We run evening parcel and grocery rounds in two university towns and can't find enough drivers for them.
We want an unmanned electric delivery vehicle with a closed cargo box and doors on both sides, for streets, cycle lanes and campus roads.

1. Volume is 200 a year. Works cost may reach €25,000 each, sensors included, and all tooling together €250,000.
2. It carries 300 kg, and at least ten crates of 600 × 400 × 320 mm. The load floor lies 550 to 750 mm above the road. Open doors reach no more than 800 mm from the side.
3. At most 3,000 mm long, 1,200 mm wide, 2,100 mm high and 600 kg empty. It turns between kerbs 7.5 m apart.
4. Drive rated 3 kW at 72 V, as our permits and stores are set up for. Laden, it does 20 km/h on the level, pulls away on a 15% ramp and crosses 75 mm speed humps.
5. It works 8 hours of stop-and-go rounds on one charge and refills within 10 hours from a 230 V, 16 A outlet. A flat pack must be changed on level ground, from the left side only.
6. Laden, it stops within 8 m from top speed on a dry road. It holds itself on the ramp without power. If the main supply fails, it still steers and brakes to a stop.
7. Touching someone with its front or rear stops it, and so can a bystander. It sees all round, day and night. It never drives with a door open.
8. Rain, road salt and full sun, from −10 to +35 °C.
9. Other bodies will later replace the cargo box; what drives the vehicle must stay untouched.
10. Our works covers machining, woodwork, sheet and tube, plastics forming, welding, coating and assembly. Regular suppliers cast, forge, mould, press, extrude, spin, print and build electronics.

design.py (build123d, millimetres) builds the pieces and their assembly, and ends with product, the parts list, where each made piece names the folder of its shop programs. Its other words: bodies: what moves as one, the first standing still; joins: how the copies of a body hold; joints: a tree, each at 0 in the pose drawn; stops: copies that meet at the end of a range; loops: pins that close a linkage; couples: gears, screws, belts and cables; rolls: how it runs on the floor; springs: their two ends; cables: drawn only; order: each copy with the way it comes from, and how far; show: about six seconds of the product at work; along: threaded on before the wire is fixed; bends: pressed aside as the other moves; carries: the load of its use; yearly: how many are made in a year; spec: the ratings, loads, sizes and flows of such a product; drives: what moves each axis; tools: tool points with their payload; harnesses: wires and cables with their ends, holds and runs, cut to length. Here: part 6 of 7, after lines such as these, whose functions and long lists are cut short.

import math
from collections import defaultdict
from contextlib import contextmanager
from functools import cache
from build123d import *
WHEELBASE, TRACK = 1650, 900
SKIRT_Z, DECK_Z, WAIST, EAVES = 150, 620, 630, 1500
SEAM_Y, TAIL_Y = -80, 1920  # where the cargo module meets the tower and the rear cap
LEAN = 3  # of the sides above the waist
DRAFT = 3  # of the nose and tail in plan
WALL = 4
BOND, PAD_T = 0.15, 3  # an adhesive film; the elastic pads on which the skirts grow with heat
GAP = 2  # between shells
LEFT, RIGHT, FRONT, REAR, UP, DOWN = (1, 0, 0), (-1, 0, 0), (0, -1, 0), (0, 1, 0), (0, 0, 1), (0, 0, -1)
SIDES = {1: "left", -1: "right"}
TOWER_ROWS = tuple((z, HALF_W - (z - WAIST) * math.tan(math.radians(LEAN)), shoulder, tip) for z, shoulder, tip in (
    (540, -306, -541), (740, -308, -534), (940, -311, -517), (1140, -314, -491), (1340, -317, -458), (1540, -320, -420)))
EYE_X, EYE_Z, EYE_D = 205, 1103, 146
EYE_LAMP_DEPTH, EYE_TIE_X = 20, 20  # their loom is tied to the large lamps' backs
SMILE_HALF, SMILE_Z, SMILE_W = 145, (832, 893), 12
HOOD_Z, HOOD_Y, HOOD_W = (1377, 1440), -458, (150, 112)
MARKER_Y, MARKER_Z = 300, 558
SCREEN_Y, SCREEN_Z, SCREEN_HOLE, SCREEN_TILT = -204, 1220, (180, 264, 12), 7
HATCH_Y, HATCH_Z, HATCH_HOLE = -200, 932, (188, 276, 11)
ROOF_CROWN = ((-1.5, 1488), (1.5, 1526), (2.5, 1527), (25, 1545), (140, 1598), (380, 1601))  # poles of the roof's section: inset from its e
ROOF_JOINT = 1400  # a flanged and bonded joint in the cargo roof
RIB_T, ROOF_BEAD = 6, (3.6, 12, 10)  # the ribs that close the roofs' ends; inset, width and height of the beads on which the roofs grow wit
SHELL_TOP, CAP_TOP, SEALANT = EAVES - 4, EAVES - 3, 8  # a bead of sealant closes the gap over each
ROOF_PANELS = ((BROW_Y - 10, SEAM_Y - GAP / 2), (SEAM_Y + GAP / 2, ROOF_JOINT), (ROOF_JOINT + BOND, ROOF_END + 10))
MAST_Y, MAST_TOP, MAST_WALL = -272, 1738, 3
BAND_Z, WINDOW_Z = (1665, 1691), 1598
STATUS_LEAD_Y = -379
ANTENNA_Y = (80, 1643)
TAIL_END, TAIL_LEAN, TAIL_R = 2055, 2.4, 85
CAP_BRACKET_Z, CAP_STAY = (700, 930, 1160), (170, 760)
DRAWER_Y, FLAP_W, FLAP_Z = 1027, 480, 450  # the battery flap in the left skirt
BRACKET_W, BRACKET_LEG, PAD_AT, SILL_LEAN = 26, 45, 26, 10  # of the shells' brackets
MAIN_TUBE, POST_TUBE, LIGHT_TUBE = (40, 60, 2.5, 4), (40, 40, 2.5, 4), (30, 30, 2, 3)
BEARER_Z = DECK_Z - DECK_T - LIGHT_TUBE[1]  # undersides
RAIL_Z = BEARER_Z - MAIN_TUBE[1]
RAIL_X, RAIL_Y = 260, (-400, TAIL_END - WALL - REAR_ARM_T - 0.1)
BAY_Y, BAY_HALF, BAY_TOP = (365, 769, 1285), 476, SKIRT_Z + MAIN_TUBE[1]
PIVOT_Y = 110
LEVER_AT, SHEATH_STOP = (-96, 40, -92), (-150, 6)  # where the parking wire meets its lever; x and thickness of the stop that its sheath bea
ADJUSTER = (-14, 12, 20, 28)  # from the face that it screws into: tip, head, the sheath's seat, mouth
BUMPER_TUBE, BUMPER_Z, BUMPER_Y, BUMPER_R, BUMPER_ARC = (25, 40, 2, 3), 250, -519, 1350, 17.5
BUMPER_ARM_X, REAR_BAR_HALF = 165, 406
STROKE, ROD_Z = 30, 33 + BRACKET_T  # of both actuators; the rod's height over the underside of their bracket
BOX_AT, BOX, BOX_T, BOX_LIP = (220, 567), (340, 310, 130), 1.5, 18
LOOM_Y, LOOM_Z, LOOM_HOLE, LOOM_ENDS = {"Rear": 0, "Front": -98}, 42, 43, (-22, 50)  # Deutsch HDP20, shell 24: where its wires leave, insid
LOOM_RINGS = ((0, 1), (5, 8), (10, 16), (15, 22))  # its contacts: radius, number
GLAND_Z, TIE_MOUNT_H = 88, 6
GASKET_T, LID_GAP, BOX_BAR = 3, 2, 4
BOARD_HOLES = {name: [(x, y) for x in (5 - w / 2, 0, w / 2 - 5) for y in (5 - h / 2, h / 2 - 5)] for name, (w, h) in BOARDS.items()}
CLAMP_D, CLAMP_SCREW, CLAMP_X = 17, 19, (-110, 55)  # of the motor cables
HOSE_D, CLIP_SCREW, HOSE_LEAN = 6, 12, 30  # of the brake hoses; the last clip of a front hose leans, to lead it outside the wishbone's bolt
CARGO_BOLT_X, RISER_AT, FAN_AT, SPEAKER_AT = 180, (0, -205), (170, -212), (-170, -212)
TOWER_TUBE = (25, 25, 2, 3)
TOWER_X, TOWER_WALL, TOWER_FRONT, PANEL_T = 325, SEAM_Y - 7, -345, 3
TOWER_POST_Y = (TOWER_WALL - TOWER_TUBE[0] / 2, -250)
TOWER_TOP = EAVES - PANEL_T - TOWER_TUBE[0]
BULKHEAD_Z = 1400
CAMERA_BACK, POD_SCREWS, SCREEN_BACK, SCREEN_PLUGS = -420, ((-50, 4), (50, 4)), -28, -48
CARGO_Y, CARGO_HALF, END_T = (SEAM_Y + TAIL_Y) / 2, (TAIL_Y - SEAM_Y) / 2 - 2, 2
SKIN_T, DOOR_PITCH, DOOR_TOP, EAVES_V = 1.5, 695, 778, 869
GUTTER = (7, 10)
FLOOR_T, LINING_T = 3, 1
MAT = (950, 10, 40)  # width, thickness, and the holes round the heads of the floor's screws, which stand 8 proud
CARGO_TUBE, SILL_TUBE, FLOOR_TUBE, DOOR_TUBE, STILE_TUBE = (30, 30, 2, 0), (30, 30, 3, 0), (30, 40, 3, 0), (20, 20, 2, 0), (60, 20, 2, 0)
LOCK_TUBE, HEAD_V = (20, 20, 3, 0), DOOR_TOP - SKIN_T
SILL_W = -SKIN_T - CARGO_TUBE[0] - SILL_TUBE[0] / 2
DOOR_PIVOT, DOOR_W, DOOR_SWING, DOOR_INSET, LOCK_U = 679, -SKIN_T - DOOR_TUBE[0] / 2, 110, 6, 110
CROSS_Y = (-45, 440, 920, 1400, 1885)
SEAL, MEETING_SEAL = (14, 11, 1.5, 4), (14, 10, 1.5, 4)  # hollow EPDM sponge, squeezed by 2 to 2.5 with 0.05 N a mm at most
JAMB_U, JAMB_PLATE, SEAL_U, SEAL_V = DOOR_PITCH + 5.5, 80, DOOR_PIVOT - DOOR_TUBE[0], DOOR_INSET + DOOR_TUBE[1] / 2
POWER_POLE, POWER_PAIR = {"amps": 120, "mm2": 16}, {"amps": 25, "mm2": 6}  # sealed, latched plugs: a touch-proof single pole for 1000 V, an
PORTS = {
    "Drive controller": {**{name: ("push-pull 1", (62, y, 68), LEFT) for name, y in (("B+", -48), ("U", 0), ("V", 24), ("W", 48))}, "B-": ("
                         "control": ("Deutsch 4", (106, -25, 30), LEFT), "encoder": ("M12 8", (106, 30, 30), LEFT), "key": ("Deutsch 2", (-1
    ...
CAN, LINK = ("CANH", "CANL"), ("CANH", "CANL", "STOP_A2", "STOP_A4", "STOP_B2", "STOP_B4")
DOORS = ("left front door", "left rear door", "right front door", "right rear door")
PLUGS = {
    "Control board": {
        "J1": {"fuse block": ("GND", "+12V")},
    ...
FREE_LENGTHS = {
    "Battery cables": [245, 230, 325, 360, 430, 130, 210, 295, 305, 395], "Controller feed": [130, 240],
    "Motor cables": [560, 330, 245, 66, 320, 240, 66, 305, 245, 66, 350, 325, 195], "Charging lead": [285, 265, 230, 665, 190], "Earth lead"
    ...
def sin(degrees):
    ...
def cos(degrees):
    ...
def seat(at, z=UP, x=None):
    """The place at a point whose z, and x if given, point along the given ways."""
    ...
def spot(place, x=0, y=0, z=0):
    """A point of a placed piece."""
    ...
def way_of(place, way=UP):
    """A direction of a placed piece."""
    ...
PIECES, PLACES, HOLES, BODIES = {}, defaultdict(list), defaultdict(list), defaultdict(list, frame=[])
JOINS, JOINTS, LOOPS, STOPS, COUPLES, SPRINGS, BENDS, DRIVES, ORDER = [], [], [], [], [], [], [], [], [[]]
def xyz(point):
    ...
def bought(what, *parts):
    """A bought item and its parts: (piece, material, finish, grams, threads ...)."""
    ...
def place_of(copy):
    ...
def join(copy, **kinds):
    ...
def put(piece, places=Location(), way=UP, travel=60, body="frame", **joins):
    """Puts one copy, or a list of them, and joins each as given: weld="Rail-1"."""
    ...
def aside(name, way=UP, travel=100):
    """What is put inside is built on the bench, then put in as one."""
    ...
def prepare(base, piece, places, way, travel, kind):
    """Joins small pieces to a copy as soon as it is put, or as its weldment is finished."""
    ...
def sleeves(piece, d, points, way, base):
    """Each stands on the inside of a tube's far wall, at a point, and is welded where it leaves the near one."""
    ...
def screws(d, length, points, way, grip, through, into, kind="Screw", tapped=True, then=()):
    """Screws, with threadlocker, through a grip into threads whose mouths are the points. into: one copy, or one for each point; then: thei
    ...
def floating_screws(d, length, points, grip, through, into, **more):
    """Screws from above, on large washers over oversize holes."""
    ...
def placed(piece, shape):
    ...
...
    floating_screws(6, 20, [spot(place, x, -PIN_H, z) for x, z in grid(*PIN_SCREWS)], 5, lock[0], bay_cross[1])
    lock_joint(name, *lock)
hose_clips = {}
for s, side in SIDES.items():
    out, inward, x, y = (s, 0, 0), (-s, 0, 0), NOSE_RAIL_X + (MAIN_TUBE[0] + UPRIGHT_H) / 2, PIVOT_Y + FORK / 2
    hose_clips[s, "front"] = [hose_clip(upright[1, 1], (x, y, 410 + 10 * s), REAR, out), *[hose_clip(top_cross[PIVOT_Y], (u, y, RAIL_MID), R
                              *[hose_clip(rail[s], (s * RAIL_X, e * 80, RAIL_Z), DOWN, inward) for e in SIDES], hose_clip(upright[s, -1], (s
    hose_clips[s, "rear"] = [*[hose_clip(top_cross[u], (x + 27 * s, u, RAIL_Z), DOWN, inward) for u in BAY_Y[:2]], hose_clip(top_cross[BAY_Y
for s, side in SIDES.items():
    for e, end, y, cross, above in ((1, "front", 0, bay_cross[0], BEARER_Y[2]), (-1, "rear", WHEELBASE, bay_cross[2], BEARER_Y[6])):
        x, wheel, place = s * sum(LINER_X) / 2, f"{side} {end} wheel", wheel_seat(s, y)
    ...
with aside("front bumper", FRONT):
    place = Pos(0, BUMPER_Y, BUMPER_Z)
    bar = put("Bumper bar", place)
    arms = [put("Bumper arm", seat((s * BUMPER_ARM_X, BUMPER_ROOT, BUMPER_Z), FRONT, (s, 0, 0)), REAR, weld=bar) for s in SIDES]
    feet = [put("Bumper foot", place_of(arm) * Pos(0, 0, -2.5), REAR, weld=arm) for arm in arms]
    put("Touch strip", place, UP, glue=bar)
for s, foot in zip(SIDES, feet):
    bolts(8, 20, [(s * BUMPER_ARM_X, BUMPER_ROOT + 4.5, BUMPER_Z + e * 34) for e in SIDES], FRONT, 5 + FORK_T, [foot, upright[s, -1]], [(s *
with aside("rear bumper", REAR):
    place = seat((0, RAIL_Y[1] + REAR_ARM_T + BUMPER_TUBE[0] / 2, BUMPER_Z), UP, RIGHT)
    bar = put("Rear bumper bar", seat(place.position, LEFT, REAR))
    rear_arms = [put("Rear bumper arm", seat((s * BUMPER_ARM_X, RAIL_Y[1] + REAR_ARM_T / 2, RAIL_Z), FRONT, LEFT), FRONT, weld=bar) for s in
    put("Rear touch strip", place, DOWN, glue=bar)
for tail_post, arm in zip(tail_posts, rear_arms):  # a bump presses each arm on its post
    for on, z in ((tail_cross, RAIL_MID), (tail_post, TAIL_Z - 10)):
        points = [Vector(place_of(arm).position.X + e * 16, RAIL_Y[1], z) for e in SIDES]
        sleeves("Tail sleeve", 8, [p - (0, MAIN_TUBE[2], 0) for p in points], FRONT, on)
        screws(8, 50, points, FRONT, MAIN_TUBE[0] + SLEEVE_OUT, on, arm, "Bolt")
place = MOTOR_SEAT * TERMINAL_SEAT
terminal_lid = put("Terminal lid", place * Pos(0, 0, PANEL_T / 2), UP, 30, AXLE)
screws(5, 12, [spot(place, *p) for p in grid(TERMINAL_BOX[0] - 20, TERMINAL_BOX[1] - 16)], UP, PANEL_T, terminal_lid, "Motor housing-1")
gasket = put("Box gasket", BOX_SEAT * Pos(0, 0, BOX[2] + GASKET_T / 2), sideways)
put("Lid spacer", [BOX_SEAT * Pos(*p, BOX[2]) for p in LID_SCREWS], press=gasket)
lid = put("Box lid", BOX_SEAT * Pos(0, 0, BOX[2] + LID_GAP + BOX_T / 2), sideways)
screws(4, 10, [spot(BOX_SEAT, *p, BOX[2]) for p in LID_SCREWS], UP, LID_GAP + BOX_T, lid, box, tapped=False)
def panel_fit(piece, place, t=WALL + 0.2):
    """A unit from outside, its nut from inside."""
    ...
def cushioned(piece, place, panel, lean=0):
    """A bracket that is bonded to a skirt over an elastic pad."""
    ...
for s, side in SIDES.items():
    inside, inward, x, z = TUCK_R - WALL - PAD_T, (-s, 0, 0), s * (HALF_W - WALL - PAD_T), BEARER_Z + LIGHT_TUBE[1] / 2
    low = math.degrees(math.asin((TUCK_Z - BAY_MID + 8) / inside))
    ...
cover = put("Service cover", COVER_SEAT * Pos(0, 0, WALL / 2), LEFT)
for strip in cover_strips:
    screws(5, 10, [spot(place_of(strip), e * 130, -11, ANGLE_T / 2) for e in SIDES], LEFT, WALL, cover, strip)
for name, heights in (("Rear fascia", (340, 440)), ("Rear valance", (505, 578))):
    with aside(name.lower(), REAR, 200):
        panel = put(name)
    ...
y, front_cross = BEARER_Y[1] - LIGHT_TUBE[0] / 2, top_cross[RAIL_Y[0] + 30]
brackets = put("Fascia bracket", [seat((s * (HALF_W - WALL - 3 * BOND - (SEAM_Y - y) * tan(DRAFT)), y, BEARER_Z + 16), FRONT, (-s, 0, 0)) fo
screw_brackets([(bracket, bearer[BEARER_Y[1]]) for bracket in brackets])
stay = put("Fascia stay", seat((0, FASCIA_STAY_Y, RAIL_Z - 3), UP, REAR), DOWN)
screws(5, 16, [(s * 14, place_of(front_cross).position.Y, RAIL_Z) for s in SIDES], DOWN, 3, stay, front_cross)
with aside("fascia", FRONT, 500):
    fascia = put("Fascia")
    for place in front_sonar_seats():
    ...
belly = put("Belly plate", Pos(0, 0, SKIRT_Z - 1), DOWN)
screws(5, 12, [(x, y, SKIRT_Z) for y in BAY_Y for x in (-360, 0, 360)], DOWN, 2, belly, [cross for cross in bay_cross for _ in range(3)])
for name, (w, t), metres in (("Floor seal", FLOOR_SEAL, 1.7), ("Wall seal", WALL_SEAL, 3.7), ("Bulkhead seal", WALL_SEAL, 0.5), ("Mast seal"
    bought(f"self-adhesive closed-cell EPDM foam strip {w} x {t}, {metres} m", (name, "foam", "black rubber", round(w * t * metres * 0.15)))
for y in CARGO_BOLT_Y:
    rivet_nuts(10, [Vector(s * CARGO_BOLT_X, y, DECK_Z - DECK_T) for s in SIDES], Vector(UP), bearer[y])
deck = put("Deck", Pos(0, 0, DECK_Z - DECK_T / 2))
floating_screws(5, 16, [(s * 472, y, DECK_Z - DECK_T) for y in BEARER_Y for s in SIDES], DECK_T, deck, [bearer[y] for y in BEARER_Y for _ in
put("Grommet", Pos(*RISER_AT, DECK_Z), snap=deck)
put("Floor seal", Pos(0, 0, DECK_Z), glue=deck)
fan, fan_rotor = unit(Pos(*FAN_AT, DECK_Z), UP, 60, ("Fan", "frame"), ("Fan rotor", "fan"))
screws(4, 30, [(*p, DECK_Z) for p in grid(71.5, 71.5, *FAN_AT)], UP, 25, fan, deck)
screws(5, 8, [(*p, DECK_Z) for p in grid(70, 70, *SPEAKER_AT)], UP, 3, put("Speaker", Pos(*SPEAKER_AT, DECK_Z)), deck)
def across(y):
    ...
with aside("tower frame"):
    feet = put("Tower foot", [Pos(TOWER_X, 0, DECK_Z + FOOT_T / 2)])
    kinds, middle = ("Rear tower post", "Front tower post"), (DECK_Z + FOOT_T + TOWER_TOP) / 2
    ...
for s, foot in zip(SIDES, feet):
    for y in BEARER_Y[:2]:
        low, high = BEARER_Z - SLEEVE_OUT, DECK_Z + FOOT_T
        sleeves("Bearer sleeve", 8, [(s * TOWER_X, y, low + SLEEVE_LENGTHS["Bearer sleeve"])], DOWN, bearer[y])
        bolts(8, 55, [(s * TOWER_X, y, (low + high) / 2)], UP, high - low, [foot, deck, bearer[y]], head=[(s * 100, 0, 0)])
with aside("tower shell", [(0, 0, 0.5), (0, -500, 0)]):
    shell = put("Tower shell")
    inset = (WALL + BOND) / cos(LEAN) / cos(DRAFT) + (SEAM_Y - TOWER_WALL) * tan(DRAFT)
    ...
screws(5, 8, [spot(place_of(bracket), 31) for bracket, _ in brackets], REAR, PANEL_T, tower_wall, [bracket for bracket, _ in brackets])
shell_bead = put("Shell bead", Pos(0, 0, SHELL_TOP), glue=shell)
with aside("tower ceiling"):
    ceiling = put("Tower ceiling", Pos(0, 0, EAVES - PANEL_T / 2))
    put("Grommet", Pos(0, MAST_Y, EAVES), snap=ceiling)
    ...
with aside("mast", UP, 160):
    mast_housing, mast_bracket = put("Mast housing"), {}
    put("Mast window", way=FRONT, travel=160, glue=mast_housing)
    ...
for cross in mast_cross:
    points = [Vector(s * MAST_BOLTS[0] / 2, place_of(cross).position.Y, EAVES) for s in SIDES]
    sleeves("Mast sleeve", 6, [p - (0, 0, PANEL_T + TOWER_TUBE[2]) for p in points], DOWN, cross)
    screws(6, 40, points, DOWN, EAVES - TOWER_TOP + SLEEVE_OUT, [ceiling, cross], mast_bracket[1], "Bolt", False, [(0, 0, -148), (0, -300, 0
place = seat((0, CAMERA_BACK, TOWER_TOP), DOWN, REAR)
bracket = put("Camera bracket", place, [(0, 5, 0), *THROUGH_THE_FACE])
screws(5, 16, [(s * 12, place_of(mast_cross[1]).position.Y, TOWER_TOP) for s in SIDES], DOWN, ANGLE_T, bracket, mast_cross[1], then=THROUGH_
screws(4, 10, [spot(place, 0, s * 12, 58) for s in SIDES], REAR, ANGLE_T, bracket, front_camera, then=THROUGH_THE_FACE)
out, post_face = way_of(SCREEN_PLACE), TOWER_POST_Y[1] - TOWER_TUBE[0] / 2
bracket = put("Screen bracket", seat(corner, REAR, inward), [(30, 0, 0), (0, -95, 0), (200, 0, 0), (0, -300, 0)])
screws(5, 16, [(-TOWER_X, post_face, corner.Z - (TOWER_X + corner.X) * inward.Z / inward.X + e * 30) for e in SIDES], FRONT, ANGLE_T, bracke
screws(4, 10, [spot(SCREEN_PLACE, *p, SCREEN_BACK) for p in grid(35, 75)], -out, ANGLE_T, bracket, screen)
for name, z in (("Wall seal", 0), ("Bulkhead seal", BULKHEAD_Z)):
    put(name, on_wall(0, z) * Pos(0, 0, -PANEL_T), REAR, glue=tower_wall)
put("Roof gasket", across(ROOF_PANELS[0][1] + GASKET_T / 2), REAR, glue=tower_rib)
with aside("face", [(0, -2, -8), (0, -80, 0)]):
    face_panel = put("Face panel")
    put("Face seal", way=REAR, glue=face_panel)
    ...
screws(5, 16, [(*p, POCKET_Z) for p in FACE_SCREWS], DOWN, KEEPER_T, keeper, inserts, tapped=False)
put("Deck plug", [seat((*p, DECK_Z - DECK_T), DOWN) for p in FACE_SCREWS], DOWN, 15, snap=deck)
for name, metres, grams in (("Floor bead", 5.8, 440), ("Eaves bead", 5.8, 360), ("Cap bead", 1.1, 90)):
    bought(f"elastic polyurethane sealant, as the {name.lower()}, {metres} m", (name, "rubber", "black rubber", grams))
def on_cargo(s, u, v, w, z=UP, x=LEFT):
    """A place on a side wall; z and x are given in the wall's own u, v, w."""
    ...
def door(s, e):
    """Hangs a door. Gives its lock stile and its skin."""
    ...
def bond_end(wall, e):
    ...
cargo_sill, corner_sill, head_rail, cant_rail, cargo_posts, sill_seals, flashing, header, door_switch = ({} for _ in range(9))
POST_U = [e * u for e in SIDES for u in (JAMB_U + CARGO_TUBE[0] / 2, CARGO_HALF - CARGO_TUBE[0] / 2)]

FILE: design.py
with aside("cargo module", [(0, 0, 10), (0, 30, 0), (0, 0, 100)]):
    cargo_sill[1] = put("Cargo sill", on_cargo(1, 0, SILL_TUBE[1] / 2, SILL_W, LEFT, REAR))
    floor_cross = put("Floor cross", [seat((0, y, FLOOR_MID), LEFT, REAR) for y in CROSS_Y], RIGHT, weld=cargo_sill[1])
    cargo_sill[-1] = put("Cargo sill", on_cargo(-1, 0, SILL_TUBE[1] / 2, SILL_W, LEFT, REAR), RIGHT, weld=floor_cross)
    for s in SIDES:
        w = -SKIN_T - CARGO_TUBE[0] / 2
        cargo_posts[s] = put("Cargo post", [on_cargo(s, u, (EAVES_V - CARGO_TUBE[0]) / 2, w, REAR) for u in POST_U], (s, 0, 0), weld=cargo_sill[s])
        for e, pair in zip(SIDES, (cargo_posts[s][:2], cargo_posts[s][2:])):
            corner_sill[s, e] = put("Corner sill", on_cargo(s, e * (CARGO_HALF + JAMB_U) / 2, CARGO_TUBE[1] / 2, w, LEFT, REAR), (s, 0, 0), weld=[cargo_sill[s], *pair])
        head_rail[s] = put("Head rail", on_cargo(s, 0, HEAD_V - SILL_TUBE[1] / 2, SILL_W, LEFT, REAR), (-s, 0, 0), weld=cargo_posts[s])
        cant_rail[s] = put("Cant rail", on_cargo(s, 0, EAVES_V - CARGO_TUBE[0] / 2, w, LEFT, REAR), weld=cargo_posts[s])
    bows = put("Roof bow", [seat((0, y, BOW_MID), LEFT, REAR) for y in CROSS_Y], DOWN, 40, weld=list(cant_rail.values()))
    floor_bead = put("Floor bead", Pos(0, CARGO_Y), [(0, 0, 10), (0, 2100, 0)], glue=list(cargo_sill.values()))
    floor = put("Cargo floor", Pos(0, CARGO_Y, DECK_Z + FLOOR_TUBE[1] + FLOOR_T / 2), [(0, 0, 10), (0, 2100, 0)], glue=[*floor_cross, floor_bead])
    for s in SIDES:
        out, posts = way_of(on_cargo(s, 0, 0, 0)), cargo_posts[s]
        sill_seals[s] = [put("Sill seal", on_cargo(s, 0, v, SILL_W + (SILL_TUBE[0] + SEAL[1]) / 2, LEFT, REAR), out, glue=on)
                         for on, v in ((cargo_sill[s], SEAL_V), (head_rail[s], DOOR_TOP - SEAL_V))]
        flashing[s], leaves = put("Head flashing", on_cargo(s, 0, HEAD_V + SKIN_T / 2, 0, FRONT), out, 80, glue=head_rail[s]), {}
        for e, pair in zip(SIDES, (posts[:2], posts[2:])):
            put("Side panel", on_cargo(s, e * (CARGO_HALF + DOOR_PITCH + GAP) / 2, DOOR_TOP / 2, -SKIN_T / 2), out, glue=[*pair, corner_sill[s, e]])
            jamb = put("Jamb plate", on_cargo(s, e * (JAMB_U + CARGO_TUBE[0] - JAMB_PLATE / 2), HEAD_V / 2, SILL_W + (SILL_TUBE[0] - FLOOR_T) / 2),
                       [way_of(on_cargo(s, 0, 0, 0), (-e, 0, 0)) * 40, out * 80], glue=pair[0])
            put("Jamb seal", on_cargo(s, e * SEAL_U, DOOR_TOP / 2, SILL_W + (SILL_TUBE[0] + SEAL[1]) / 2, REAR), out, glue=jamb)
            leaves[e] = door(s, e)
        place = on_cargo(s, DOOR_RAIL_U[0] - STILE_TUBE[0] - MEETING_SEAL[1] / 2, DOOR_TOP / 2, DOOR_W - 1, REAR, UP)
        [seal] = prepare(leaves[1][0], "Meeting seal", [place], way_of(on_cargo(s, 0, 0, 0), RIGHT), 20, "glue")
        BENDS.extend([seal, other] for other in leaves[-1])
        put("Gutter", on_cargo(s, 0, DOOR_TOP + GUTTER[1] / 2, GUTTER[0] / 2 - SKIN_T, LEFT, UP), out, glue=posts)
        header[s] = put("Header", on_cargo(s, 0, (EAVES_V + DOOR_TOP + GUTTER[1]) / 2, -SKIN_T / 2), out, glue=[cant_rail[s], *posts])
    eaves_bead = put("Eaves bead", Pos(0, CARGO_Y), glue=[*cant_rail.values(), *header.values()])
    bond_end(put("Front wall", across(SEAM_Y + END_T / 2), FRONT), -1)
    cargo_ceiling = put("Cargo ceiling", Pos(0, 0, EAVES - SKIN_T / 2), glue=[*bows, eaves_bead])
    bead, ribs = put("Roof bead", Pos(0, 0, EAVES), glue=cargo_ceiling), []
    for name, y, ends in zip(("Cargo roof", "Rear roof"), ANTENNA_Y, ((ROOF_PANELS[1][0], ROOF_JOINT - RIB_T), ROOF_PANELS[2][:1])):
        with aside(name.lower()):
            panel = put(name)
            ribs += put("Roof rib", [across(end + RIB_T / 2) for end in ends], DOWN, 120, glue=panel)
            panel_fit("Antenna", Pos(0, y, ROOF_CROWN[-1][1]))
        join(panel, glue=bead)
    join(ribs[0], glue=bead)
    join(ribs[1], glue=ribs[2])
for y in CARGO_BOLT_Y:
    points, cross = [Vector(s * CARGO_BOLT_X, y, DECK_Z) for s in SIDES], floor_cross[CROSS_Y.index(y)]
    sleeves("Floor sleeve", 10, [p + (0, 0, FLOOR_TUBE[1] - FLOOR_TUBE[2]) for p in points], DOWN, cross)
    floating_screws(10, 65, points, FLOOR_TUBE[1] + FLOOR_T, [floor, cross], bearer[y], tapped=False)
put("Cargo mat", Pos(0, CARGO_Y, DECK_Z + FLOOR_TUBE[1] + FLOOR_T + MAT[1] / 2), [(0, 0, 10), (0, 2100, 0)], glue=floor)
# The cap grows with heat on the elastic pads of its brackets, which are screwed to the wall from the hold
with aside("rear end", REAR, 150):
    cap = put("Rear cap")
    brackets = [cushioned("Shell bracket", seat((s * (half_width(z) - WALL - PAD_T), TAIL_Y, z), REAR, (-s * cos(LEAN), 0, -sin(LEAN))), cap, -DRAFT) for s in SIDES for z in CAP_BRACKET_Z]
    for s in SIDES:
        place = seat((s * CAP_STAY[0], TAIL_Y, CAP_STAY[1]), REAR, DOWN)
        cushion = put("Skirt pad", place * Pos(0, 0, CAP_STAY_L) * Rot(0, 90 - TAIL_LEAN, 0) * Pos(0, 0, -PAD_AT), FRONT, 30, glue=cap)
        brackets.append(put("Cap stay", place, FRONT, 30, glue=cushion))
    cap_bead = put("Cap bead", Pos(0, 0, CAP_TOP), glue=cap)
    rear_wall = put("Rear wall", across(TAIL_Y - END_T / 2), FRONT)
    screws(5, 8, [spot(place_of(bracket), 31) for bracket in brackets], FRONT, END_T, rear_wall, brackets)
bond_end(rear_wall, 1)
join(cap_bead, glue=cargo_ceiling)


# ---- 11. Wiring and brake hoses
HARNESSES = []
bought("bond-on cable tie mount", ("Tie mount", "PA6", "black plastic", 1))
COLOURS = {"GND": "black", "CANH": "yellow", "CANL": "green", **dict.fromkeys(("+12V", "AUX", "LAMPS", "SIGNALS", "LOCKS", "PINS", "COMPUTER", "LOOP", "SAFE"), "red")}


class Harness:
    def __init__(self, name, after, cover=None):
        self.cover, self.ends, self.holds, self.runs, self.wires, self.cables = cover, {}, {}, [], [], []
        self.lengths = iter(FREE_LENGTHS.get(name, ()))
        HARNESSES.append({"name": name, "after": after, "ends": self.ends, "holds": self.holds, "runs": self.runs, "wires": self.wires, "cables": self.cables})

    def end(self, name, copy, by, at, out, stud=None, **more):
        """An end on a unit, given in the unit's own coordinates."""
        place = place_of(copy)
        row = {"row": xyz(way_of(place, stud or UP))} if by.startswith("ring") else {"keyed": "by colour and label"}
        self.ends[name] = {"on": copy, "by": by, "at": xyz(spot(place, *at)), "out": xyz(way_of(place, out)), **row, **(POWER_POLE if by == "push-pull 1" else {}), **more}
        return name

    def port(self, piece, port, name=None, number=1, **more):
        return self.end(name or f"{piece} {port}".lower(), f"{piece}-{number}", *PORTS[piece][port], **more)

    def plug(self, board, ref, name=None, **more):
        self.ends[name or ref] = {"board": f"{board}-1", "ref": ref, "keyed": "by colour and label", **more}
        return name or ref

    def hold(self, at, along, **by):
        name = f"{'tie' if 'tie' in by else 'hold' if by else 'branch'} {len(self.holds) + 1}"
        self.holds[name] = {**by, "at": xyz(at), "along": xyz(along)}
        return name

    def gland(self, name):  # a multiple insert is drawn with one bore
        return self.hold(spot(place_of(gland[name]), z=6.5), LEFT, by=gland[name])

    def tie(self, on, at, face, along, d, way=None, **more):
        """A bundle of diameter d, tied to a mount that is bonded to a face of a copy."""
        [saddle] = prepare(on, "Tie mount", [seat(at, face, along)], way or face, 10, "glue")
        return self.hold(Vector(at) + Vector(face) * (TIE_MOUNT_H + d / 2 + 0.2), along, tie=saddle, **more)

    def clamped(self, clamps, d):
        return [self.hold(spot(place_of(clamp), z=d / 2 + 2.5), way_of(place_of(clamp), LEFT), by=clamp) for clamp in clamps]

    def under(self, x, d, *crosses):
        return [self.tie(top_cross[y], (x, y, RAIL_Z), DOWN, REAR, d, [(0, 0, -10), (0, -40, 0)]) for y in crosses]

    def on_rail(self, s, y, d, z=RAIL_MID):
        return self.tie(rail[s], (s * (RAIL_X - MAIN_TUBE[0] / 2), y, z), (-s, 0, 0), REAR, d)

    def on_motor(self, y, d):
        return self.tie(terminal_lid, place_of(terminal_lid).position + (20, y, PANEL_T / 2), UP, (0.8, 0.6, 0), d, after=terminal_lid)

    def on_post(self, s, k, z, d, face, along=UP, **more):
        return self.tie(tower_post[s, k], Vector(s * TOWER_X, TOWER_POST_Y[k], z) + Vector(face) * TOWER_TUBE[0] / 2, face, along, d, **more)

    def on_cross(self, x, d, face, along):
        return self.tie(tower_cross, place_of(tower_cross).position + (x, 0, 0) + Vector(face) * TOWER_TUBE[0] / 2, face, along, d)

    def run(self, first, *stations, cover=None):
        """Ends and holds in turn, with the points between them that the fitter leads the run through."""
        via, points = [first], []
        for station in stations:
            if isinstance(station, str):
                via, points = [*via, next(self.lengths, 0), *points, station], []
            else:
                points.append(xyz(station))
        self.runs.append({"via": via, "cover": cover or self.cover} if cover or self.cover else via)

    def wire(self, net, start, end, size, amps):
        self.wires.append([net, *[name if "." in name else f"{name}.1" for name in (start, end)], size, amps])

    def pair(self, nets, start, end, mm2, amps):
        for pin, (net, colour) in enumerate(zip(nets, ("black", "orange" if "72" in nets[1] else "red")), 1):
            self.wire(net, f"{start}.{pin}", f"{end}.{pin}", f"{mm2} mm2 {colour}", amps)

    def signal(self, net, start, end, mm2=0.35, amps=0.1):
        mm2, amps = (0.35, 0.05) if net in CAN else (mm2, amps)
        self.wire(net, start, end, f"{mm2} mm2 {COLOURS.get(net, 'white')}", amps)

    def serve(self, plug, name, mm2=0.35, amps=0.1, end=None):
        """The wires from a board's plug to one of its units."""
        units = PLUGS[self.ends[plug]["board"][:-2]][self.ends[plug]["ref"]]
        before = sum(len(units[other]) for other in list(units)[:list(units).index(name)])
        for pin, net in enumerate(units[name], 1):
            self.signal(net, f"{plug}.{before + pin}", f"{end}.{before + pin}" if end else f"{name}.{pin}", mm2, amps)

    def cable(self, kind, d, start, end, **more):
        self.cables.append({"kind": kind, "d": d, "from": start, "to": end, **more})

    def lead(self, kind, d, *stations, **more):
        """A ready-made cable with a run of its own."""
        self.run(*stations)
        self.cable(kind, d, stations[0], stations[-1], **more)


CHASSIS, TOWER = "Pin lock-2", "@tower frame"  # the steps after which they are wired
LATER, CLAD, THREADED = {"after": TOWER}, {"after": belly}, {"fitted_in_place": True}
COAX, CAT6, USB, HOSE = ("coax", 2.8), ("Cat6", 4), ("USB cable", 4), ("braided PTFE brake hose 6x3", HOSE_D)
CONDUIT = "orange conduit 10"
NOSE_CROSSES = (BAY_Y[0], PIVOT_Y, -PIVOT_Y)


def cores(nets, amps, first=1):  # colours to DIN 47100
    return [[net, str(first + k), str(1 + k), colour, amps] for k, (net, colour) in enumerate(zip(nets, ("white", "brown", "green", "yellow", "grey", "pink")))]


def pins_of(board, ref):
    """For each pin of a board's plug: the unit that it serves, the pin there, and the net."""
    return [(served, pin, net) for served, nets in PLUGS[board][ref].items() for pin, net in enumerate(nets, 1)]


def chassis_loom(name, refs, sizes):
    """The wires of the control board's plugs end in a sealed connector in the box's wall. Gives the loom that goes on from there. sizes: mm2 and amps for each unit."""
    (socket, plug), way = loom_connector[name], 0
    inner, outer = (Harness(f"{name} {kind}", CHASSIS, "tape") for kind in ("box loom", "loom"))
    contacts = [(r * cos(360 * k / count), r * sin(360 * k / count)) for r, count in LOOM_RINGS for k in range(count)]
    inside, outside = ({str(k): xyz(spot(place_of(socket), x, y, z)) for k, (x, y) in enumerate(contacts, 1)} for z in LOOM_ENDS)
    inner.end("socket", box, f"Deutsch {len(contacts)}", (-BOX[0] / 2 - LOOM_ENDS[0], LOOM_Y[name], LOOM_Z), LEFT, drawn=socket, pins=inside)
    outer.end("box", socket, f"Deutsch {len(contacts)}", (0, 0, LOOM_ENDS[1]), UP, drawn=plug, pins=outside)
    for ref in refs:
        inner.run(inner.plug("Control board", ref), "socket")
        pins = pins_of("Control board", ref)
        for k, (served, pin, net) in enumerate(pins, 1):
            inner.signal(net, f"{ref}.{k}", f"socket.{way + k}", *sizes.get(served, ()))
            outer.signal(net, f"box.{way + k}", f"{served}.{pin}", *sizes.get(served, ()))
        way += len(pins)
    return outer


def riser(dx, dy):
    return [(RISER_AT[0] + dx, RISER_AT[1] + dy, DECK_Z + dz) for dz in (-25, 15)]


def down_the_mast(dx):
    return [(dx, MAST_Y + 22, BAND_Z[0] - 10), (dx, MAST_Y + 22, WINDOW_Z), (dx, MAST_Y + 8, EAVES), (dx, MAST_Y + 8, TOWER_TOP - 15)]


# Traction circuit
h = Harness("Battery cables", CHASSIS)
tie = h.tie(post[-1, 1], (-RAIL_X - POST_TUBE[0] / 2, BAY_Y[1], 420), RIGHT, REAR, 16)
for name, via in (("+", [(-300, 900, 330)]), ("-", []), ("out", [(-350, 980, 350)]), ("charge", [(-375, 990, 360)])):
    h.run(h.port("Battery socket", name, name, **(POWER_PAIR if name == "out" else {})), *via, tie, cover=CONDUIT)
through = h.gland("battery")
h.run(tie, (-200, 670, 400), (-50, 690, 320), through, cover="orange sleeve")
h.run(through, h.port("Breaker", "in", **THREADED))
h.run(tie, (-345, 700, 330), h.port("Drive controller", "B-"))
h.run(tie, (-335, 600, 390), h.port("Converter", "in", **POWER_PAIR), cover=CONDUIT)
h.run(tie, (-380, 715, 380), (-440, 695, 290), h.port("Drive controller", "key"), cover="orange sleeve")
h.run(tie, (-340, 510, 410), h.port("Charger", "out"), cover=CONDUIT)
h.wire("+72V", "+", "breaker in", "16 mm2 orange", 45)
h.wire("0V", "-", "drive controller b-", "16 mm2 black", 45)
h.pair(("0V", "+72V_AUX"), "out", "converter in", 4, 15)
h.wire("+72V_KEY", "out.3", "drive controller key", "2 mm2 orange", 1)
h.pair(("0V", "+72V_CHARGE"), "charge", "charger out", 2, 12)

h = Harness("Controller feed", CHASSIS)
through = h.gland("controller")
h.run(h.port("Contactor", "out", **THREADED), through)
h.run(through, h.port("Drive controller", "B+"), cover="orange sleeve")
h.wire("+72V_DRIVE", "contactor out", "drive controller b+", "16 mm2 orange", 45)

h = Harness("Motor cables", CHASSIS)
first, last = h.clamped(cable_clamps, CLAMP_D)
h.run(first, last, cover="orange braid")
for k, phase in enumerate("UVW"):
    h.run(h.port("Drive controller", phase, phase), (-125, 655 + 20 * k, 400), first)
    through = h.hold(spot(place_of(motor_glands[k]), z=6.5), REAR, by=motor_glands[k])
    h.run(last, (10 + 25 * k, 1370, 440), through, h.port("Motor housing", phase, f"motor {phase}", **THREADED))
    h.wire(phase, phase, f"motor {phase}", "16 mm2 orange flex", 42)
h.run(h.port("Drive controller", "encoder"), (-85, 715, 300), (-95, 700, 440), first)
h.run(last, (0, 1440, 500), h.on_motor(22, 5), (165, 1535, 420), h.port("Motor encoder", "plug"))
h.cable("8x0.14 screened robot cable", 5, "drive controller encoder", "motor encoder plug", amps=0.1)

h = Harness("Charging lead", CHASSIS)
h.lead("3x1.5 mains cable", 8, h.port("Charger", "mains", **THREADED), (-170, 445, 450), *h.under(-100, 8, *NOSE_CROSSES), (-60, -195, 535), *riser(-12, 0), (-150, -290, 720),
       h.on_post(-1, 1, 860, 8, FRONT, **LATER), (-345, -240, 935), h.end("inlet", "Charge inlet-1", "Deutsch 3", (0, 0, -16), DOWN, **THREADED),
       cores=[[net, str(k), str(k), colour, 5] for k, (net, colour) in enumerate((("L", "brown"), ("N", "blue"), ("PE", "green-yellow")), 1)])

h = Harness("Earth lead", CHASSIS)
h.run(h.port("Charger", "earth"), (-210, 378, 305), h.port("Earth stud", "ring"))
h.wire("PE", *h.ends, "4 mm2 green-yellow", 0)

# 12 V supply and the electrical box
BUS_MM2, BUS_AMPS = 25, 69  # steering, brake, tower and control board together
for name, pole, net, colour, outside, inside in (("supply", "+", "+12V", "red", (-60, 615, 298), (190, 668, 312)), ("return", "-", "GND", "black", (-70, 585, 315), (190, 615, 312))):
    h = Harness(f"{name.title()} cable", CHASSIS)
    h.run(h.port("Converter", pole), outside, h.gland(name), inside, h.port("Fuse block", pole, **THREADED))
    h.wire(net, *h.ends, f"{BUS_MM2} mm2 {colour} flex", BUS_AMPS)

h = Harness("Backup link", CHASSIS)
h.run(h.port("Converter", "backup +"), (-105, 532, 268), h.port("Backup module", "bus"))
h.wire("+12V", *h.ends, f"{BUS_MM2} mm2 red flex", BUS_AMPS)

h = Harness("Backup return", CHASSIS)
h.run(h.port("Converter", "backup -"), (-150, 495, 290), (-152, 440, 270), h.tie(bay_cross[0], (-150, BAY_Y[0], BAY_TOP), UP, REAR, 9), (-140, 315, 290), h.port("Backup battery", "-"))
h.wire("GND", *h.ends, f"{BUS_MM2} mm2 black flex", BUS_AMPS)

h = Harness("Backup lead", CHASSIS)
h.run(h.port("Backup module", "battery"), (-125, 365, 290), (-165, 295, 375), h.port("Terminal fuse", "out"))
h.wire("BACKUP", *h.ends, f"{BUS_MM2} mm2 red flex", BUS_AMPS)

SERVO_WIRES = {"steering": (6, 25), "brake": (6, 21)}  # mm2, which bear the 30 A of their fuses, and the motors' rated amps
for name, point in (("steering", (362, 610, 315)), ("brake", (374, 560, 305))):
    h = Harness(f"{name.title()} supply", CHASSIS)
    h.run(h.port("Fuse block", name), point, h.port(f"{name.title()} driver", "supply"))
    h.pair(("GND", "+12V"), *h.ends, *SERVO_WIRES[name])
for name, ref, piece, port, point, mm2, amps in (
        ("Board supply", "J1", "Fuse block", "board", (290, 580, 305), 2.5, 9), ("Contactor lead", "J2", "Contactor", "coil", (210, 550, 275), 0.5, 0.5),
        ("Steering bus", "J3", "Steering driver", "bus", (280, 500, 290), 0.5, 0.1), ("Brake bus", "J4", "Brake driver", "bus", (280, 440, 290), 0.35, 0.1)):
    h = Harness(name, CHASSIS)
    h.run(h.plug("Control board", ref), point, h.port(piece, port, piece.lower()), cover="twisted" if port == "bus" else None)
    h.serve(ref, piece.lower(), mm2, amps)

h = Harness("Steering motor cable", CHASSIS)
h.run(h.port("Steering driver", "motor", **THREADED), (290, 540, 318), h.gland("steering"), (-20, 500, 400), *h.under(-15, 9, *NOSE_CROSSES[:2]), (5, -50, 508),
      h.port("Steering stator", "plug", **POWER_PAIR))
h.pair(("STEER_A", "STEER_B"), *h.ends, *SERVO_WIRES["steering"])

h = Harness("Brake actuator cable", CHASSIS)
through, [tie] = h.gland("brake"), h.under(20, 10, BAY_Y[0])
h.run(through, (-5, 470, 400), tie, cover="tape")
for port, inside, outside in (("motor", (290, 475, 318), (-60, 225, 450)), ("sensor", (270, 485, 305), (-95, 235, 460))):
    h.run(h.port("Brake driver", port, f"driver {port}", **THREADED), inside, through)
    h.run(tie, outside, h.port("Brake actuator", port, port, **(POWER_PAIR if port == "motor" else {})))
h.pair(("BRAKE_A", "BRAKE_B"), "driver motor", "motor", *SERVO_WIRES["brake"])
for pin, (net, colour) in enumerate((("SENSOR_5V", "red"), ("STROKE", "white"), ("SENSOR_0V", "black")), 1):
    h.wire(net, f"driver sensor.{pin}", f"sensor.{pin}", f"0.5 mm2 {colour}", 0.01)

# Chassis looms
NECK_END, SONAR_END = ((0, 0, -16), DOWN), ("M8 3", (0, 0, -22), DOWN)
STRIP_END = (Vector(10, BUMPER_TUBE[0] / 2 - BUMPER_R).rotate(Axis.Z, BUMPER_ARC) + (0, BUMPER_R), (-sin(BUMPER_ARC), cos(BUMPER_ARC), 0))
h = chassis_loom("Rear", ("J5", "J6"), {"parking": (0.75, 3.3), "outer pin": (0.35, 0.8), "inner pin": (0.35, 0.8), "motor brake": (0.5, 2), "controller": (0.5, 0.2)})
branch = h.hold((-45, 585, 385), (0, 0.6, 0.8))
middle, last = h.under(-30, 13, BAY_Y[1]) + h.under(100, 11, BAY_Y[2])
h.run("box", (-52, 555, 295), branch, middle, last, cover="braid")
h.run(branch, (-90, 640, 390), (-100, 655, 270), h.port("Drive controller", "control", "controller"))
h.run(middle, (-130, 900, 500), h.tie(rail[-1], (-RAIL_X, DRAWER_Y, RAIL_Z), DOWN, LEFT, 3), (-350, 1065, 430), h.port("Battery socket", "data", "battery"), cover="twisted")
h.run(branch, (-100, 500, 350), h.port("Backup module", "control", "backup"))
tie = h.tie(post[1, 1], (RAIL_X, BAY_Y[1] + POST_TUBE[0] / 2, 440), REAR, LEFT, 5)
h.run(middle, (60, 820, 480), tie, (400, 785, 370), h.port("Pin lock", "plug", "outer pin"))
h.run(tie, (322, 785, 380), h.port("Pin lock", "plug", "inner pin", 2))
h.run(tie, h.end("main switch", "Main switch-1", "Deutsch 4", *NECK_END, **CLAD))
h.run(last, (20, 1345, 400), (-90, 1352, 385), h.port("Parking actuator", "plug", "parking"))
h.run(last, (70, 1420, 490), h.on_motor(-18, 4), (135, 1512, 425), h.port("Motor brake", "coil", "motor brake"))
ties = [h.on_rail(1, y, 8) for y in (1560, 1800, 1960)]
h.run(last, *ties, cover="braid")
for k, (s, side) in enumerate(SIDES.items(), 1):
    tie = h.tie(tail_cross, (s * 110, RAIL_Y[1] - MAIN_TUBE[0], RAIL_MID), FRONT, LEFT, 5) if s < 0 else ties[-1]
    h.run(tie, (s * 230, 1985, 505), (s * 310, 1985, 520), h.end(f"{side} lamp", f"Tail lamp-{k}", "Deutsch 6", *NECK_END))
    h.run(tie, (s * 215, 1975, 460), h.end(f"{side} sonar", f"Sonar-{k}", *SONAR_END))
h.run(ties[-1], (170, 1995, RAIL_MID), tie, (-170, 1975, 400), (-390, 1975, 280), h.end("strip", "Rear touch strip-1", "lead", (REAR_BAR_HALF + 10, -STRIP_BACK), REAR))
for pin, (net, end) in enumerate((("PACK_ON", "battery.3"), ("PACK_KEY", "battery.4"), ("BACKUP_ON", "backup.3"), ("BACKUP_KEY", "backup.4")), 1):
    h.wire(net, f"main switch.{pin}", end, "0.35 mm2 violet", 0.02)

h = chassis_loom("Front", ("J7", "J8"), {f"{side} lamp": (0.5, 2) for side in SIDES.values()})
ties = h.under(75, 12, *NOSE_CROSSES)
h.run("box", (-42, 467, 295), (-15, 460, 375), (45, 440, 470), *ties, cover="braid")
h.run(ties[-1], (60, -195, 430), (-15, -130, 315), h.port("Rack housing", "angle", "angle"))
h.run(ties[-1], *h.under(75, 4, RAIL_Y[0] + 30), h.end("middle sonar", "Sonar-4", *SONAR_END, **CLAD))
h.run(ties[-1], (120, -230, 420), h.tie(arms[0], (BUMPER_ARM_X, -330, BUMPER_Z + LIGHT_TUBE[1] / 2), UP, LEFT, 4, after="@front bumper"), (350, -370, 265), h.end("strip", "Touch strip-1", "lead", *STRIP_END))
for k, (s, side) in enumerate(SIDES.items(), 1):
    h.run(ties[0], (s * 60 + 40, 300, 550), h.tie(rail[s], (s * RAIL_X, MARKER_Y, BEARER_Z), UP, LEFT, 3), h.end(f"{side} marker", f"Marker lamp-{k}", "Superseal 2", *NECK_END, **CLAD))
    tie = h.on_rail(s, -240, 5, RAIL_Z + 12)
    h.run(ties[-1], tie)
    h.run(tie, (s * 245, -320, 490), h.end(f"{side} lamp", f"Headlamp-{k}", "Deutsch 4", (0, 0, -50), DOWN, **CLAD))
    h.run(tie, (s * 250, -300, 470), (s * 350, -320, 435), h.end(f"{side} sonar", f"Sonar-{4 - s}", *SONAR_END))

h = Harness("Tower riser", CHASSIS, "tape")
through, top = h.gland("tower"), h.on_post(1, 0, 930, 9, LEFT, **LATER)
h.run(h.port("Fuse block", "tower", "fuse block", **THREADED), (310, 610, 325), (200, 455, 325), through)
h.run(h.plug("Control board", "J9", "box", **THREADED), through)
h.run(through, (-35, 428, 400), *h.under(-50, 9, *NOSE_CROSSES), (-20, -190, 540), *riser(9, 6), (40, -170, 675),
      *[h.tie(deck, (x, -140, DECK_Z), UP, LEFT, 9, **LATER) for x in (115, 246)], (345, -130, 690), h.on_post(1, 0, 790, 9, LEFT, **LATER), top, cover="braid")
for ref, x in (("J1", 30), ("J2", 0)):
    h.run(top, (290, -150, 985), (x, -165, 1020), h.plug("Body board", ref))
h.serve("J1", "fuse block", 2.5, 14)
h.cable("6x0.14 screened cable", 4.9, "J2", "box", cores=cores(LINK, 0.1))

h = Harness("Rear camera lead", CHASSIS)
h.lead(*COAX, h.end("camera", "Dome camera-1", "SMA", *NECK_END), (-100, 1940, 455), *[h.on_rail(-1, y, 3) for y in (1780, 1540)],
       *h.under(-190, 3, BAY_Y[2], BAY_Y[1]), *h.under(-75, 3, *NOSE_CROSSES), (-40, -210, 545), *riser(3, -12), (60, -310, 750), h.port("Computer", "camera 8"))

for k, (s, side) in enumerate(SIDES.items(), 1):
    h = Harness(f"{side.title()} front hose", CHASSIS)
    first, *over, rear, front, last = h.clamped(hose_clips[s, "front"], HOSE_D)
    h.lead(*HOSE, h.port("Master cylinder", f"{side} front"), (160 + 12 * s, 145, 300), first, *over, (s * 215, 165, 500), rear, front, (s * 200, -165, 505), last,
           (s * 225, -180, 325), (s * 290, -140, 260), h.port("Front caliper", "port", number=k))
    h = Harness(f"{side.title()} rear hose", CHASSIS)
    h.lead(*HOSE, h.port("Master cylinder", f"{side} rear"), (140 + 15 * s, 280, 390), *h.clamped(hose_clips[s, "rear"], HOSE_D),
           (s * 265, 1440, 460), (s * 305, 1530, 320), h.port("Rear caliper", "port", number=k))

# Tower
for name, ref, piece, port, points, mm2, amps in (
        ("computer", "J3", "Computer", "supply", [(40, -210, 1010), (60, -300, 880)], 1, 6), ("switch", "J4", "Ethernet switch", "supply", [(115, -135, 1150)], 0.5, 2),
        ("router", "J5", "Router", "supply", [(115, -135, 1090)], 0.5, 1), ("receiver", "J6", "Stop receiver", "plug", [(-130, -140, 1085)], 0.5, 0.2)):
    h = Harness(f"{piece} lead", TOWER, "tape")
    h.run(h.plug("Body board", ref), *points, h.port(piece, port, name))
    h.serve(ref, name, mm2, amps)
h = Harness("Fan lead", TOWER)
h.run(h.plug("Body board", "J10"), (120, -170, 1020), (290, -280, 970), h.on_post(1, 1, 900, 3, FRONT), h.on_post(1, 1, 720, 3, FRONT), (290, -275, 660),
      h.end("fan", fan, "lead", (40, 0, 12), LEFT), cover="twisted")
h.serve("J10", "fan")
h = Harness("Speaker lead", TOWER)
h.run(h.port("Computer", "sound"), (-20, -290, 780), h.end("speaker", "Speaker-1", "Micro-Fit 2x1", (0, 0, 36), UP), cover="twisted")
h.pair(("SOUND-", "SOUND+"), *h.ends, 0.5, 1.5)
h = Harness("Computer patch lead", TOWER)
h.lead(*CAT6, h.port("Computer", "network"), (200, -320, 870), h.on_post(1, 1, 1000, 4, RIGHT), h.port("Ethernet switch", "computer"))
h = Harness("Router patch lead", TOWER)
h.lead(*CAT6, h.port("Router", "network"), (200, -118, 1130), h.port("Ethernet switch", "router"))
h = Harness("Navigation lead", TOWER)
h.lead(*USB, h.port("Computer", "position"), (-170, -345, 870), h.on_post(-1, 1, 1000, 4, LEFT), h.port("Navigation receiver", "data"), amps=0.5)
for name, point in (("front", (-90, -155, 1385)), ("rear", (-130, -160, 1410))):
    h = Harness(f"{name.title()} aerial link", TOWER)
    h.lead(*COAX, h.port("Navigation receiver", name), point, h.port("Bulkhead", name))
h = Harness("Lock link", TOWER, "braid")
h.run(h.plug("Body board", "J11"), (70, -180, 1270), h.port("Bulkhead", "locks", "bulkhead"))
for name in DOORS:
    h.serve("J11", name, 0.5, 0.8, "bulkhead")

h = Harness("Screen leads", TOWER)
tie = h.on_post(-1, 1, 1080, 9, REAR)
for kind, d, port, by, y, x in (("HDMI cable", 5, "video", "HDMI", 0, -190), (*USB, "touch", "USB-B", -40, -160)):
    h.run(h.port("Computer", port), (x, -330, 900), (x - 110, -215, 1010), tie, (-335, -170, SCREEN_Z + y - 25), h.end(port, screen, by, (SCREEN_PLUGS, y, SCREEN_BACK), DOWN))
    h.cable(kind, d, f"computer {port}", port, amps=0.1)
h = Harness("Stop button lead", TOWER, "tape")
tie = h.on_post(-1, 0, 1330, 5, FRONT, LEFT)
h.run(h.plug("Body board", "J7"), (-160, -165, 1240), tie, h.end("stop", stop_switch[-1], "Micro-Fit 2x2", (0, 0, -45), DOWN))
h.run(tie, h.end("screen", screen, "Micro-Fit 2x1", (SCREEN_PLUGS, 50, SCREEN_BACK), DOWN))
h.serve("J7", "screen", 0.5, 0.7)
# The left button lies in series with the right one in both channels
h.run(tie, *[h.tie(tower_wall, (x, TOWER_WALL, 1460), FRONT, LEFT, 4) for x in (-180, 0, 180)], h.on_post(1, 0, 1400, 4, FRONT, LEFT),
      h.end("left stop", stop_switch[1], "Micro-Fit 2x2", (0, 0, -45), DOWN))
for k, channel in enumerate("AB"):
    h.signal(f"STOP_{channel}2", f"J7.{2 * k + 3}", f"stop.{2 * k + 1}")
    h.signal(f"STOP_{channel}5", f"stop.{2 * k + 2}", f"left stop.{2 * k + 1}")
    h.signal(f"STOP_{channel}3", f"left stop.{2 * k + 2}", f"J7.{2 * k + 4}")

h = Harness("Hatch lead", TOWER, "tape")
h.run(h.plug("Body board", "J12"), (-150, -175, 990), h.on_post(-1, 0, HATCH_Z + 20, 4, FRONT, LEFT), h.end("hatch", latch, "Micro-Fit 2x1", (0, 0, -8), DOWN))
h.serve("J12", "hatch", 0.5)

h = Harness("Camera leads", TOWER)
trunk = h.on_cross(0, 10, FRONT, UP)
cameras = [h.end("front", front_camera, "SMA", (33, CAMERA_BACK, HOOD_Z[0] + 36), REAR), h.end("brow", "Button camera-3", "SMA", *NECK_END)]
for name in cameras:
    h.run(trunk, name)
for k, (s, side) in enumerate(SIDES.items(), 1):
    tie = h.on_post(s, 1, 1420, 6, REAR, LEFT)
    h.run(trunk, (s * 120, -250, 1390), tie)
    for name, copy, at in (("side", f"Side camera-{k}", (16, 4, 36)), ("kerb", f"Button camera-{k}", NECK_END[0]), ("dome", f"Dome camera-{k + 1}", NECK_END[0])):
        cameras.append(h.end(f"{side} {name}", copy, "SMA", at, DOWN))
        h.run(tie, cameras[-1])
for k, name in enumerate(cameras):
    h.run(h.port("Computer", f"camera {k}"), (22 * k - 90, -310, 920), trunk)
    h.cable(*COAX, f"computer camera {k}", name)

# The face parts from the tower at two plugs, whose leads hang in loops that let it be held 400 mm off
h = Harness("Depth camera lead", TOWER)
h.lead(*USB, h.port("Computer", "depth"), (10, -345, 800), (120, -360, 690), (220, -400, 660), (130, -440, 660), (20, -450, 685),
       h.end("camera", "Depth camera-1", "USB-C", (0, 0, 0), DOWN), amps=0.7)

h = Harness("Face lamp loom", "Depth camera-1")
ties = {}
for k, s in enumerate(SIDES, 1):
    lamp = eye_lamp_seat(s, 0)
    ties[s] = h.tie(f"Large eye lamp-{k}", spot(lamp, -s * EYE_TIE_X, -10, -EYE_LAMP_DEPTH), way_of(lamp, DOWN), way_of(lamp, REAR), 6)
FACE_PLUG, FACE_PLUG_ROW = ("Large eye lamp-2", "Micro-Fit 2x5", (EYE_TIE_X, 29, -EYE_LAMP_DEPTH - 4)), xyz(way_of(eye_lamp_seat(-1, 0), LEFT))
h.run(h.end("plug", *FACE_PLUG, FRONT, row=FACE_PLUG_ROW, mates="Face loom.face"), ties[-1], (0, -440, EYE_Z), ties[1], cover="tape")
h.run(ties[-1], (-120, -455, 940), h.end("smile", "Smile lamp-1", "lead", nose_point(TOWER_ROWS, 90, SMILE_Z[0]) + (0, 2 * WALL + BOND, 0), REAR))
for k, (s, side) in enumerate(SIDES.items(), 1):
    for size in ("large", "small"):
        h.run(ties[s], h.end(f"{side} {size} eye", f"{size.title()} eye lamp-{k}", "Micro-Fit 2x1", (0, 0, -EYE_LAMP_DEPTH), DOWN))
for k, (name, pin, net) in enumerate(pins_of("Body board", "J8"), 1):
    h.signal(net, f"plug.{k}", f"{name}.{pin}", amps=0.2)

h = Harness("Face loom", TOWER, "braid")
h.run(h.plug("Body board", "J8"), h.on_cross(-50, 7, DOWN, REAR), (-60, -320, 1180), (-95, -355, 1060), (-150, -375, 1230),
      h.end("face", *FACE_PLUG, REAR, row=FACE_PLUG_ROW, mates="Face lamp loom.plug"))
for name in PLUGS["Body board"]["J8"]:
    h.serve("J8", name, amps=0.2, end="face")

h = Harness("Lidar lead", "@mast")
h.lead(*CAT6, h.end("lidar", lidar, "M12 8", (0, 0, LID_GAP), DOWN, after=lidar_screws[-1]), *down_the_mast(8), h.tie(tower_wall, (180, TOWER_WALL, 1400), FRONT, UP, 4), h.port("Ethernet switch", "lidar"))
h = Harness("Front lidar lead", "@mast")
h.lead(*CAT6, h.port("Front lidar", "plug", after=front_lidar_screws[-1]), (0, MAST_Y - 10, TOWER_TOP - 15), (150, -190, 1420), h.port("Ethernet switch", "front lidar"))
h = Harness("Status lamp lead", "@mast")
h.run(h.end("status", "Status lamp-1", "lead", (0, STATUS_LEAD_Y, sum(BAND_Z) / 2), REAR), (-18, -300, sum(BAND_Z) / 2), *down_the_mast(-10),
      h.on_cross(40, 3, REAR, UP), h.plug("Body board", "J9", **THREADED))
h.serve("J9", "status", amps=0.4)

# Cargo module
h = Harness("Lock loom", "@cargo module", "tape")
branch = h.hold((30, SEAM_Y + 85, BULKHEAD_Z), REAR)
h.run(h.port("Bulkhead", "cargo locks", "bulkhead"), branch)

for s, side in SIDES.items():
    ties = [h.tie(head_rail[s], on_cargo(s, s * (y - CARGO_Y), DOOR_TOP - 12, SILL_W - SILL_TUBE[0] / 2).position, way_of(on_cargo(s, 0, 0, 0), DOWN), REAR, 8) for y in (140, 280, 420, 520, 620, 730, 950)]
    h.run(branch, (s * 300, 50, BULKHEAD_Z), *ties, cover="braid")
    for tie, end in zip(ties[-2:], ("front", "rear")):
        name = f"{side} {end} door"
        h.run(tie, h.port("Lock case", "plug", name, BODIES[f"{name} lock"][0].rpartition("-")[2]))
        h.run(tie, h.end(f"{name} switch", door_switch[name], *PORTS["Door switch"]["plug"]))
        # The bolt's switch and the door's lie in series: only a shut door with its bolt out reads as locked
        k, (supply, release, locked) = DOORS.index(name), PLUGS["Body board"]["J11"][name]
        h.signal(supply, f"bulkhead.{3 * k + 1}", f"{name}.1", 0.5, 0.8)
        h.signal(release, f"bulkhead.{3 * k + 2}", f"{name}.2", 0.5, 0.8)
        h.signal(f"BOLT{k + 1}", f"{name}.3", f"{name} switch.1", 0.5, 0.01)
        h.signal(locked, f"{name} switch.2", f"bulkhead.{3 * k + 3}", 0.5, 0.01)
for k, name in enumerate(("front", "rear"), 1):
    h = Harness(f"{name.title()} aerial lead", "@cargo module")
    way = [h.tie(bow, (-60, y, BOW_MID - CARGO_TUBE[1] / 2), DOWN, REAR, 3) for bow, y in zip(bows[1:4], CROSS_Y[1:]) if y < ANTENNA_Y[k - 1]]
    h.lead(*COAX, h.port("Bulkhead", f"cargo {name}"), *way, (0, ANTENNA_Y[k - 1] - 5, EAVES), h.end("aerial", f"Antenna-{k}", "SMA", *NECK_END))

# The parking brake's two Bowden cables: each sheath bears on an adjuster at both ends, and its wire runs from the equaliser to the caliper's lever, which is drawn fast
PARKING_CABLES = []
for s, bow in ((1, [(260, 1380, 258), (335, 1410, 275)]), (-1, [(215, 1345, 270), (205, 1410, 350), (100, 1415, 400), (-190, 1400, 400), (-290, 1400, 380), (-345, 1415, 315)])):
    (leaves, start), (arrives, end) = ([xyz(spot(place, z=z)) for z in ADJUSTER[::2]] for place in (frame_stop[s], wheel_stop[s]))
    eye, lever = xyz(spot(PARKING_SEAT, STROKE + 33, s * 22, 6)), xyz(spot(wheel_seat(s, WHEELBASE), LEVER_AT[0], s * LEVER_AT[1], LEVER_AT[2]))
    PARKING_CABLES += [{"d": 2.5, "finish": "steel", "through": [["parking brake", eye, LEFT], ["frame", leaves, LEFT]]},
                       {"d": 7, "finish": "black plastic", "through": [["frame", start, LEFT], *[["frame", point] for point in bow], [AXLE, end, REAR]]},
                       {"d": 2.5, "finish": "steel", "through": [[AXLE, arrives, REAR], [AXLE, lever, REAR]]}]

if __name__ == "__main__":
    assembly = Compound(children=[
        *placed("Bay cross", make_bay_cross()),  # Bay cross
        *placed("Bay sill", make_bay_sill()),  # Bay sill
        *placed("Nose rail", make_nose_rail()),  # Nose rail
        *placed("Steering bracket", make_steering_bracket()),  # Steering bracket
        *placed("Steering gusset", make_steering_gusset()),  # Steering gusset
        *placed("Upright", make_upright()),  # Upright
        *placed("Bay post", make_bay_post()),  # Bay post
        *placed("Top rail", make_top_rail()),  # Top rail
        *placed("Top cross", make_top_cross()),  # Top cross
        *placed("Damper bearer", make_damper_bearer()),  # Damper bearer
        *placed("Tail cross", make_tail_cross()),  # Tail cross
        *placed("Tail post", make_tail_post()),  # Tail post
        *placed("Tower bearer", make_tower_bearer()),  # Tower bearer
        *placed("Cargo bearer", make_cargo_bearer()),  # Cargo bearer
        *placed("Deck bearer", make_deck_bearer()),  # Deck bearer
        *placed("Clevis", make_clevis()),  # Clevis
        *placed("Panhard post", make_panhard_post()),  # Panhard post
        *placed("Tube cap", make_tube_cap()),  # Tube cap
        *placed("Rack housing", make_rack_housing()),  # Rack housing
        *placed("Rack bar", make_rack_bar()),  # Rack bar
        *placed("Steering pinion", make_steering_pinion()),  # Steering pinion
        *placed("Pinion bearing", make_pinion_bearing()),  # Pinion bearing
        *placed("Upper pinion bearing", make_upper_pinion_bearing()),  # Upper pinion bearing
        *placed("Rack bellows", make_rack_bellows()),  # Rack bellows
        *placed("Track rod", make_track_rod()),  # Track rod
        *placed("Bolt M8x16", make_bolt(8, 16)),  # Bolt M8x16
        *placed("Steering joint", make_steering_joint()),  # Steering joint
        *placed("Steering gearbox", make_steering_gearbox()),  # Steering gearbox
        *placed("Worm wheel", make_worm_wheel()),  # Worm wheel
        *placed("Steering stator", make_steering_stator()),  # Steering stator
        *placed("Steering rotor", make_steering_rotor()),  # Steering rotor
        *placed("Bolt M8x30", make_bolt(8, 30)),  # Bolt M8x30
        *placed("Rod nut", make_rod_nut()),  # Rod nut
        *placed("Rod end housing", make_rod_end_housing()),  # Rod end housing
        *placed("Rod end stud", make_rod_end_stud()),  # Rod end stud
        *placed("Ball cup", make_ball_cup()),  # Ball cup
        *placed("Lower leg", make_lower_leg()),  # Lower leg
        *placed("Pivot eye", make_pivot_eye()),  # Pivot eye
        *placed("Damper seat", make_damper_seat()),  # Damper seat
        *placed("Bush shell", make_bush_shell()),  # Bush shell
        *placed("Bush core", make_bush_core()),  # Bush core
        *placed("Ball joint housing", make_ball_joint_housing()),  # Ball joint housing
        *placed("Ball joint stud", make_ball_joint_stud()),  # Ball joint stud
        *placed("Bolt M10x55", make_bolt(10, 55)),  # Bolt M10x55
        *placed("Lock nut M10", make_lock_nut(10)),  # Lock nut M10
        *placed("Front damper body", make_front_damper_body()),  # Front damper body
        *placed("Front damper rod", make_front_damper_rod()),  # Front damper rod
        *placed("Front spring", make_front_spring()),  # Front spring
        *placed("Knuckle plate", make_knuckle_plate()),  # Knuckle plate
        *placed("Stub axle", make_stub_axle()),  # Stub axle
        *placed("Left steering arm", make_left_steering_arm()),  # Left steering arm
        *placed("Lower ear", make_lower_ear()),  # Lower ear
        *placed("Upper ear", make_upper_ear()),  # Upper ear
        *placed("Lock nut M12", make_lock_nut(12)),  # Lock nut M12
        *placed("Upper leg", make_upper_leg()),  # Upper leg
        *placed("Front hub", make_front_hub()),  # Front hub
        *placed("Wheel stud", make_wheel_stud()),  # Wheel stud
        *placed("Hub bearing outer", make_hub_bearing_outer()),  # Hub bearing outer
        *placed("Hub bearing inner", make_hub_bearing_inner()),  # Hub bearing inner
        *placed("Hub circlip", make_hub_circlip()),  # Hub circlip
        *placed("Hub washer", make_hub_washer()),  # Hub washer
        *placed("Hub nut", make_hub_nut()),  # Hub nut
        *placed("Brake disc", make_brake_disc()),  # Brake disc
        *placed("Front caliper", make_front_caliper()),  # Front caliper
        *placed("Bolt M10x25", make_bolt(10, 25)),  # Bolt M10x25
        *placed("Right steering arm", make_right_steering_arm()),  # Right steering arm
        *placed("Axle case", make_axle_case()),  # Axle case
        *placed("Left half shaft", make_left_half_shaft()),  # Left half shaft
        *placed("Right half shaft", make_right_half_shaft()),  # Right half shaft
        *placed("Differential", make_differential()),  # Differential
        *placed("Countershaft", make_countershaft()),  # Countershaft
        *placed("Drive rotor", make_drive_rotor()),  # Drive rotor
        *placed("Drive stator", make_drive_stator()),  # Drive stator
        *placed("Motor housing", make_motor_housing()),  # Motor housing
        *placed("Motor brake", make_motor_brake()),  # Motor brake
        *placed("Motor encoder", make_motor_encoder()),  # Motor encoder
        *placed("Axle stud", make_axle_stud()),  # Axle stud
        *placed("Gear bearing", make_gear_bearing()),  # Gear bearing
        *placed("Differential bearing", make_differential_bearing()),  # Differential bearing
        *placed("Axle bearing", make_axle_bearing()),  # Axle bearing
        *placed("Axle seal", make_axle_seal()),  # Axle seal
        *placed("Rear caliper", make_rear_caliper()),  # Rear caliper
        *placed("Link plate", make_link_plate()),  # Link plate
        *placed("Bolt M10x20", make_bolt(10, 20)),  # Bolt M10x20
        *placed("Damper plate", make_damper_plate()),  # Damper plate
        *placed("Riser plate", make_riser_plate()),  # Riser plate
        *placed("Panhard riser", make_panhard_riser()),  # Panhard riser
        *placed("Trailing link", make_trailing_link()),  # Trailing link
        *placed("Panhard rod", make_panhard_rod()),  # Panhard rod
        *placed("Rear damper body", make_rear_damper_body()),  # Rear damper body
        *placed("Rear damper rod", make_rear_damper_rod()),  # Rear damper rod
        *placed("Rear spring", make_rear_spring()),  # Rear spring
        *placed("Drop link", make_drop_link()),  # Drop link
        *placed("Drop link stud", make_drop_link_stud()),  # Drop link stud
        *placed("Stabiliser", make_stabiliser()),  # Stabiliser
        *placed("Stabiliser block", make_stabiliser_block()),  # Stabiliser block
        *placed("Limiter", make_limiter()),  # Limiter
        *placed("Stabiliser cap", make_stabiliser_cap()),  # Stabiliser cap
        *placed("Rivet nut M6", make_rivet_nut(6)),  # Rivet nut M6
        *placed("Bolt M6x50", make_bolt(6, 50)),  # Bolt M6x50
        *placed("Nose tray", make_nose_tray()),  # Nose tray
        *placed("Screw M6x16", make_screw(6, 16)),  # Screw M6x16
        *placed("Brake bracket", make_brake_bracket()),  # Brake bracket
        *placed("Master cylinder", make_master_cylinder()),  # Master cylinder
        *placed("Master piston", make_master_piston()),  # Master piston
        *placed("Bolt M8x20", make_bolt(8, 20)),  # Bolt M8x20
        *placed("Brake actuator", make_brake_actuator()),  # Brake actuator
        *placed("Brake actuator rod", make_brake_actuator_rod()),  # Brake actuator rod
        *placed("Clinch nut M6", make_clinch_nut(6)),  # Clinch nut M6
        *placed("Cap screw M6x25", make_cap_screw(6, 25)),  # Cap screw M6x25
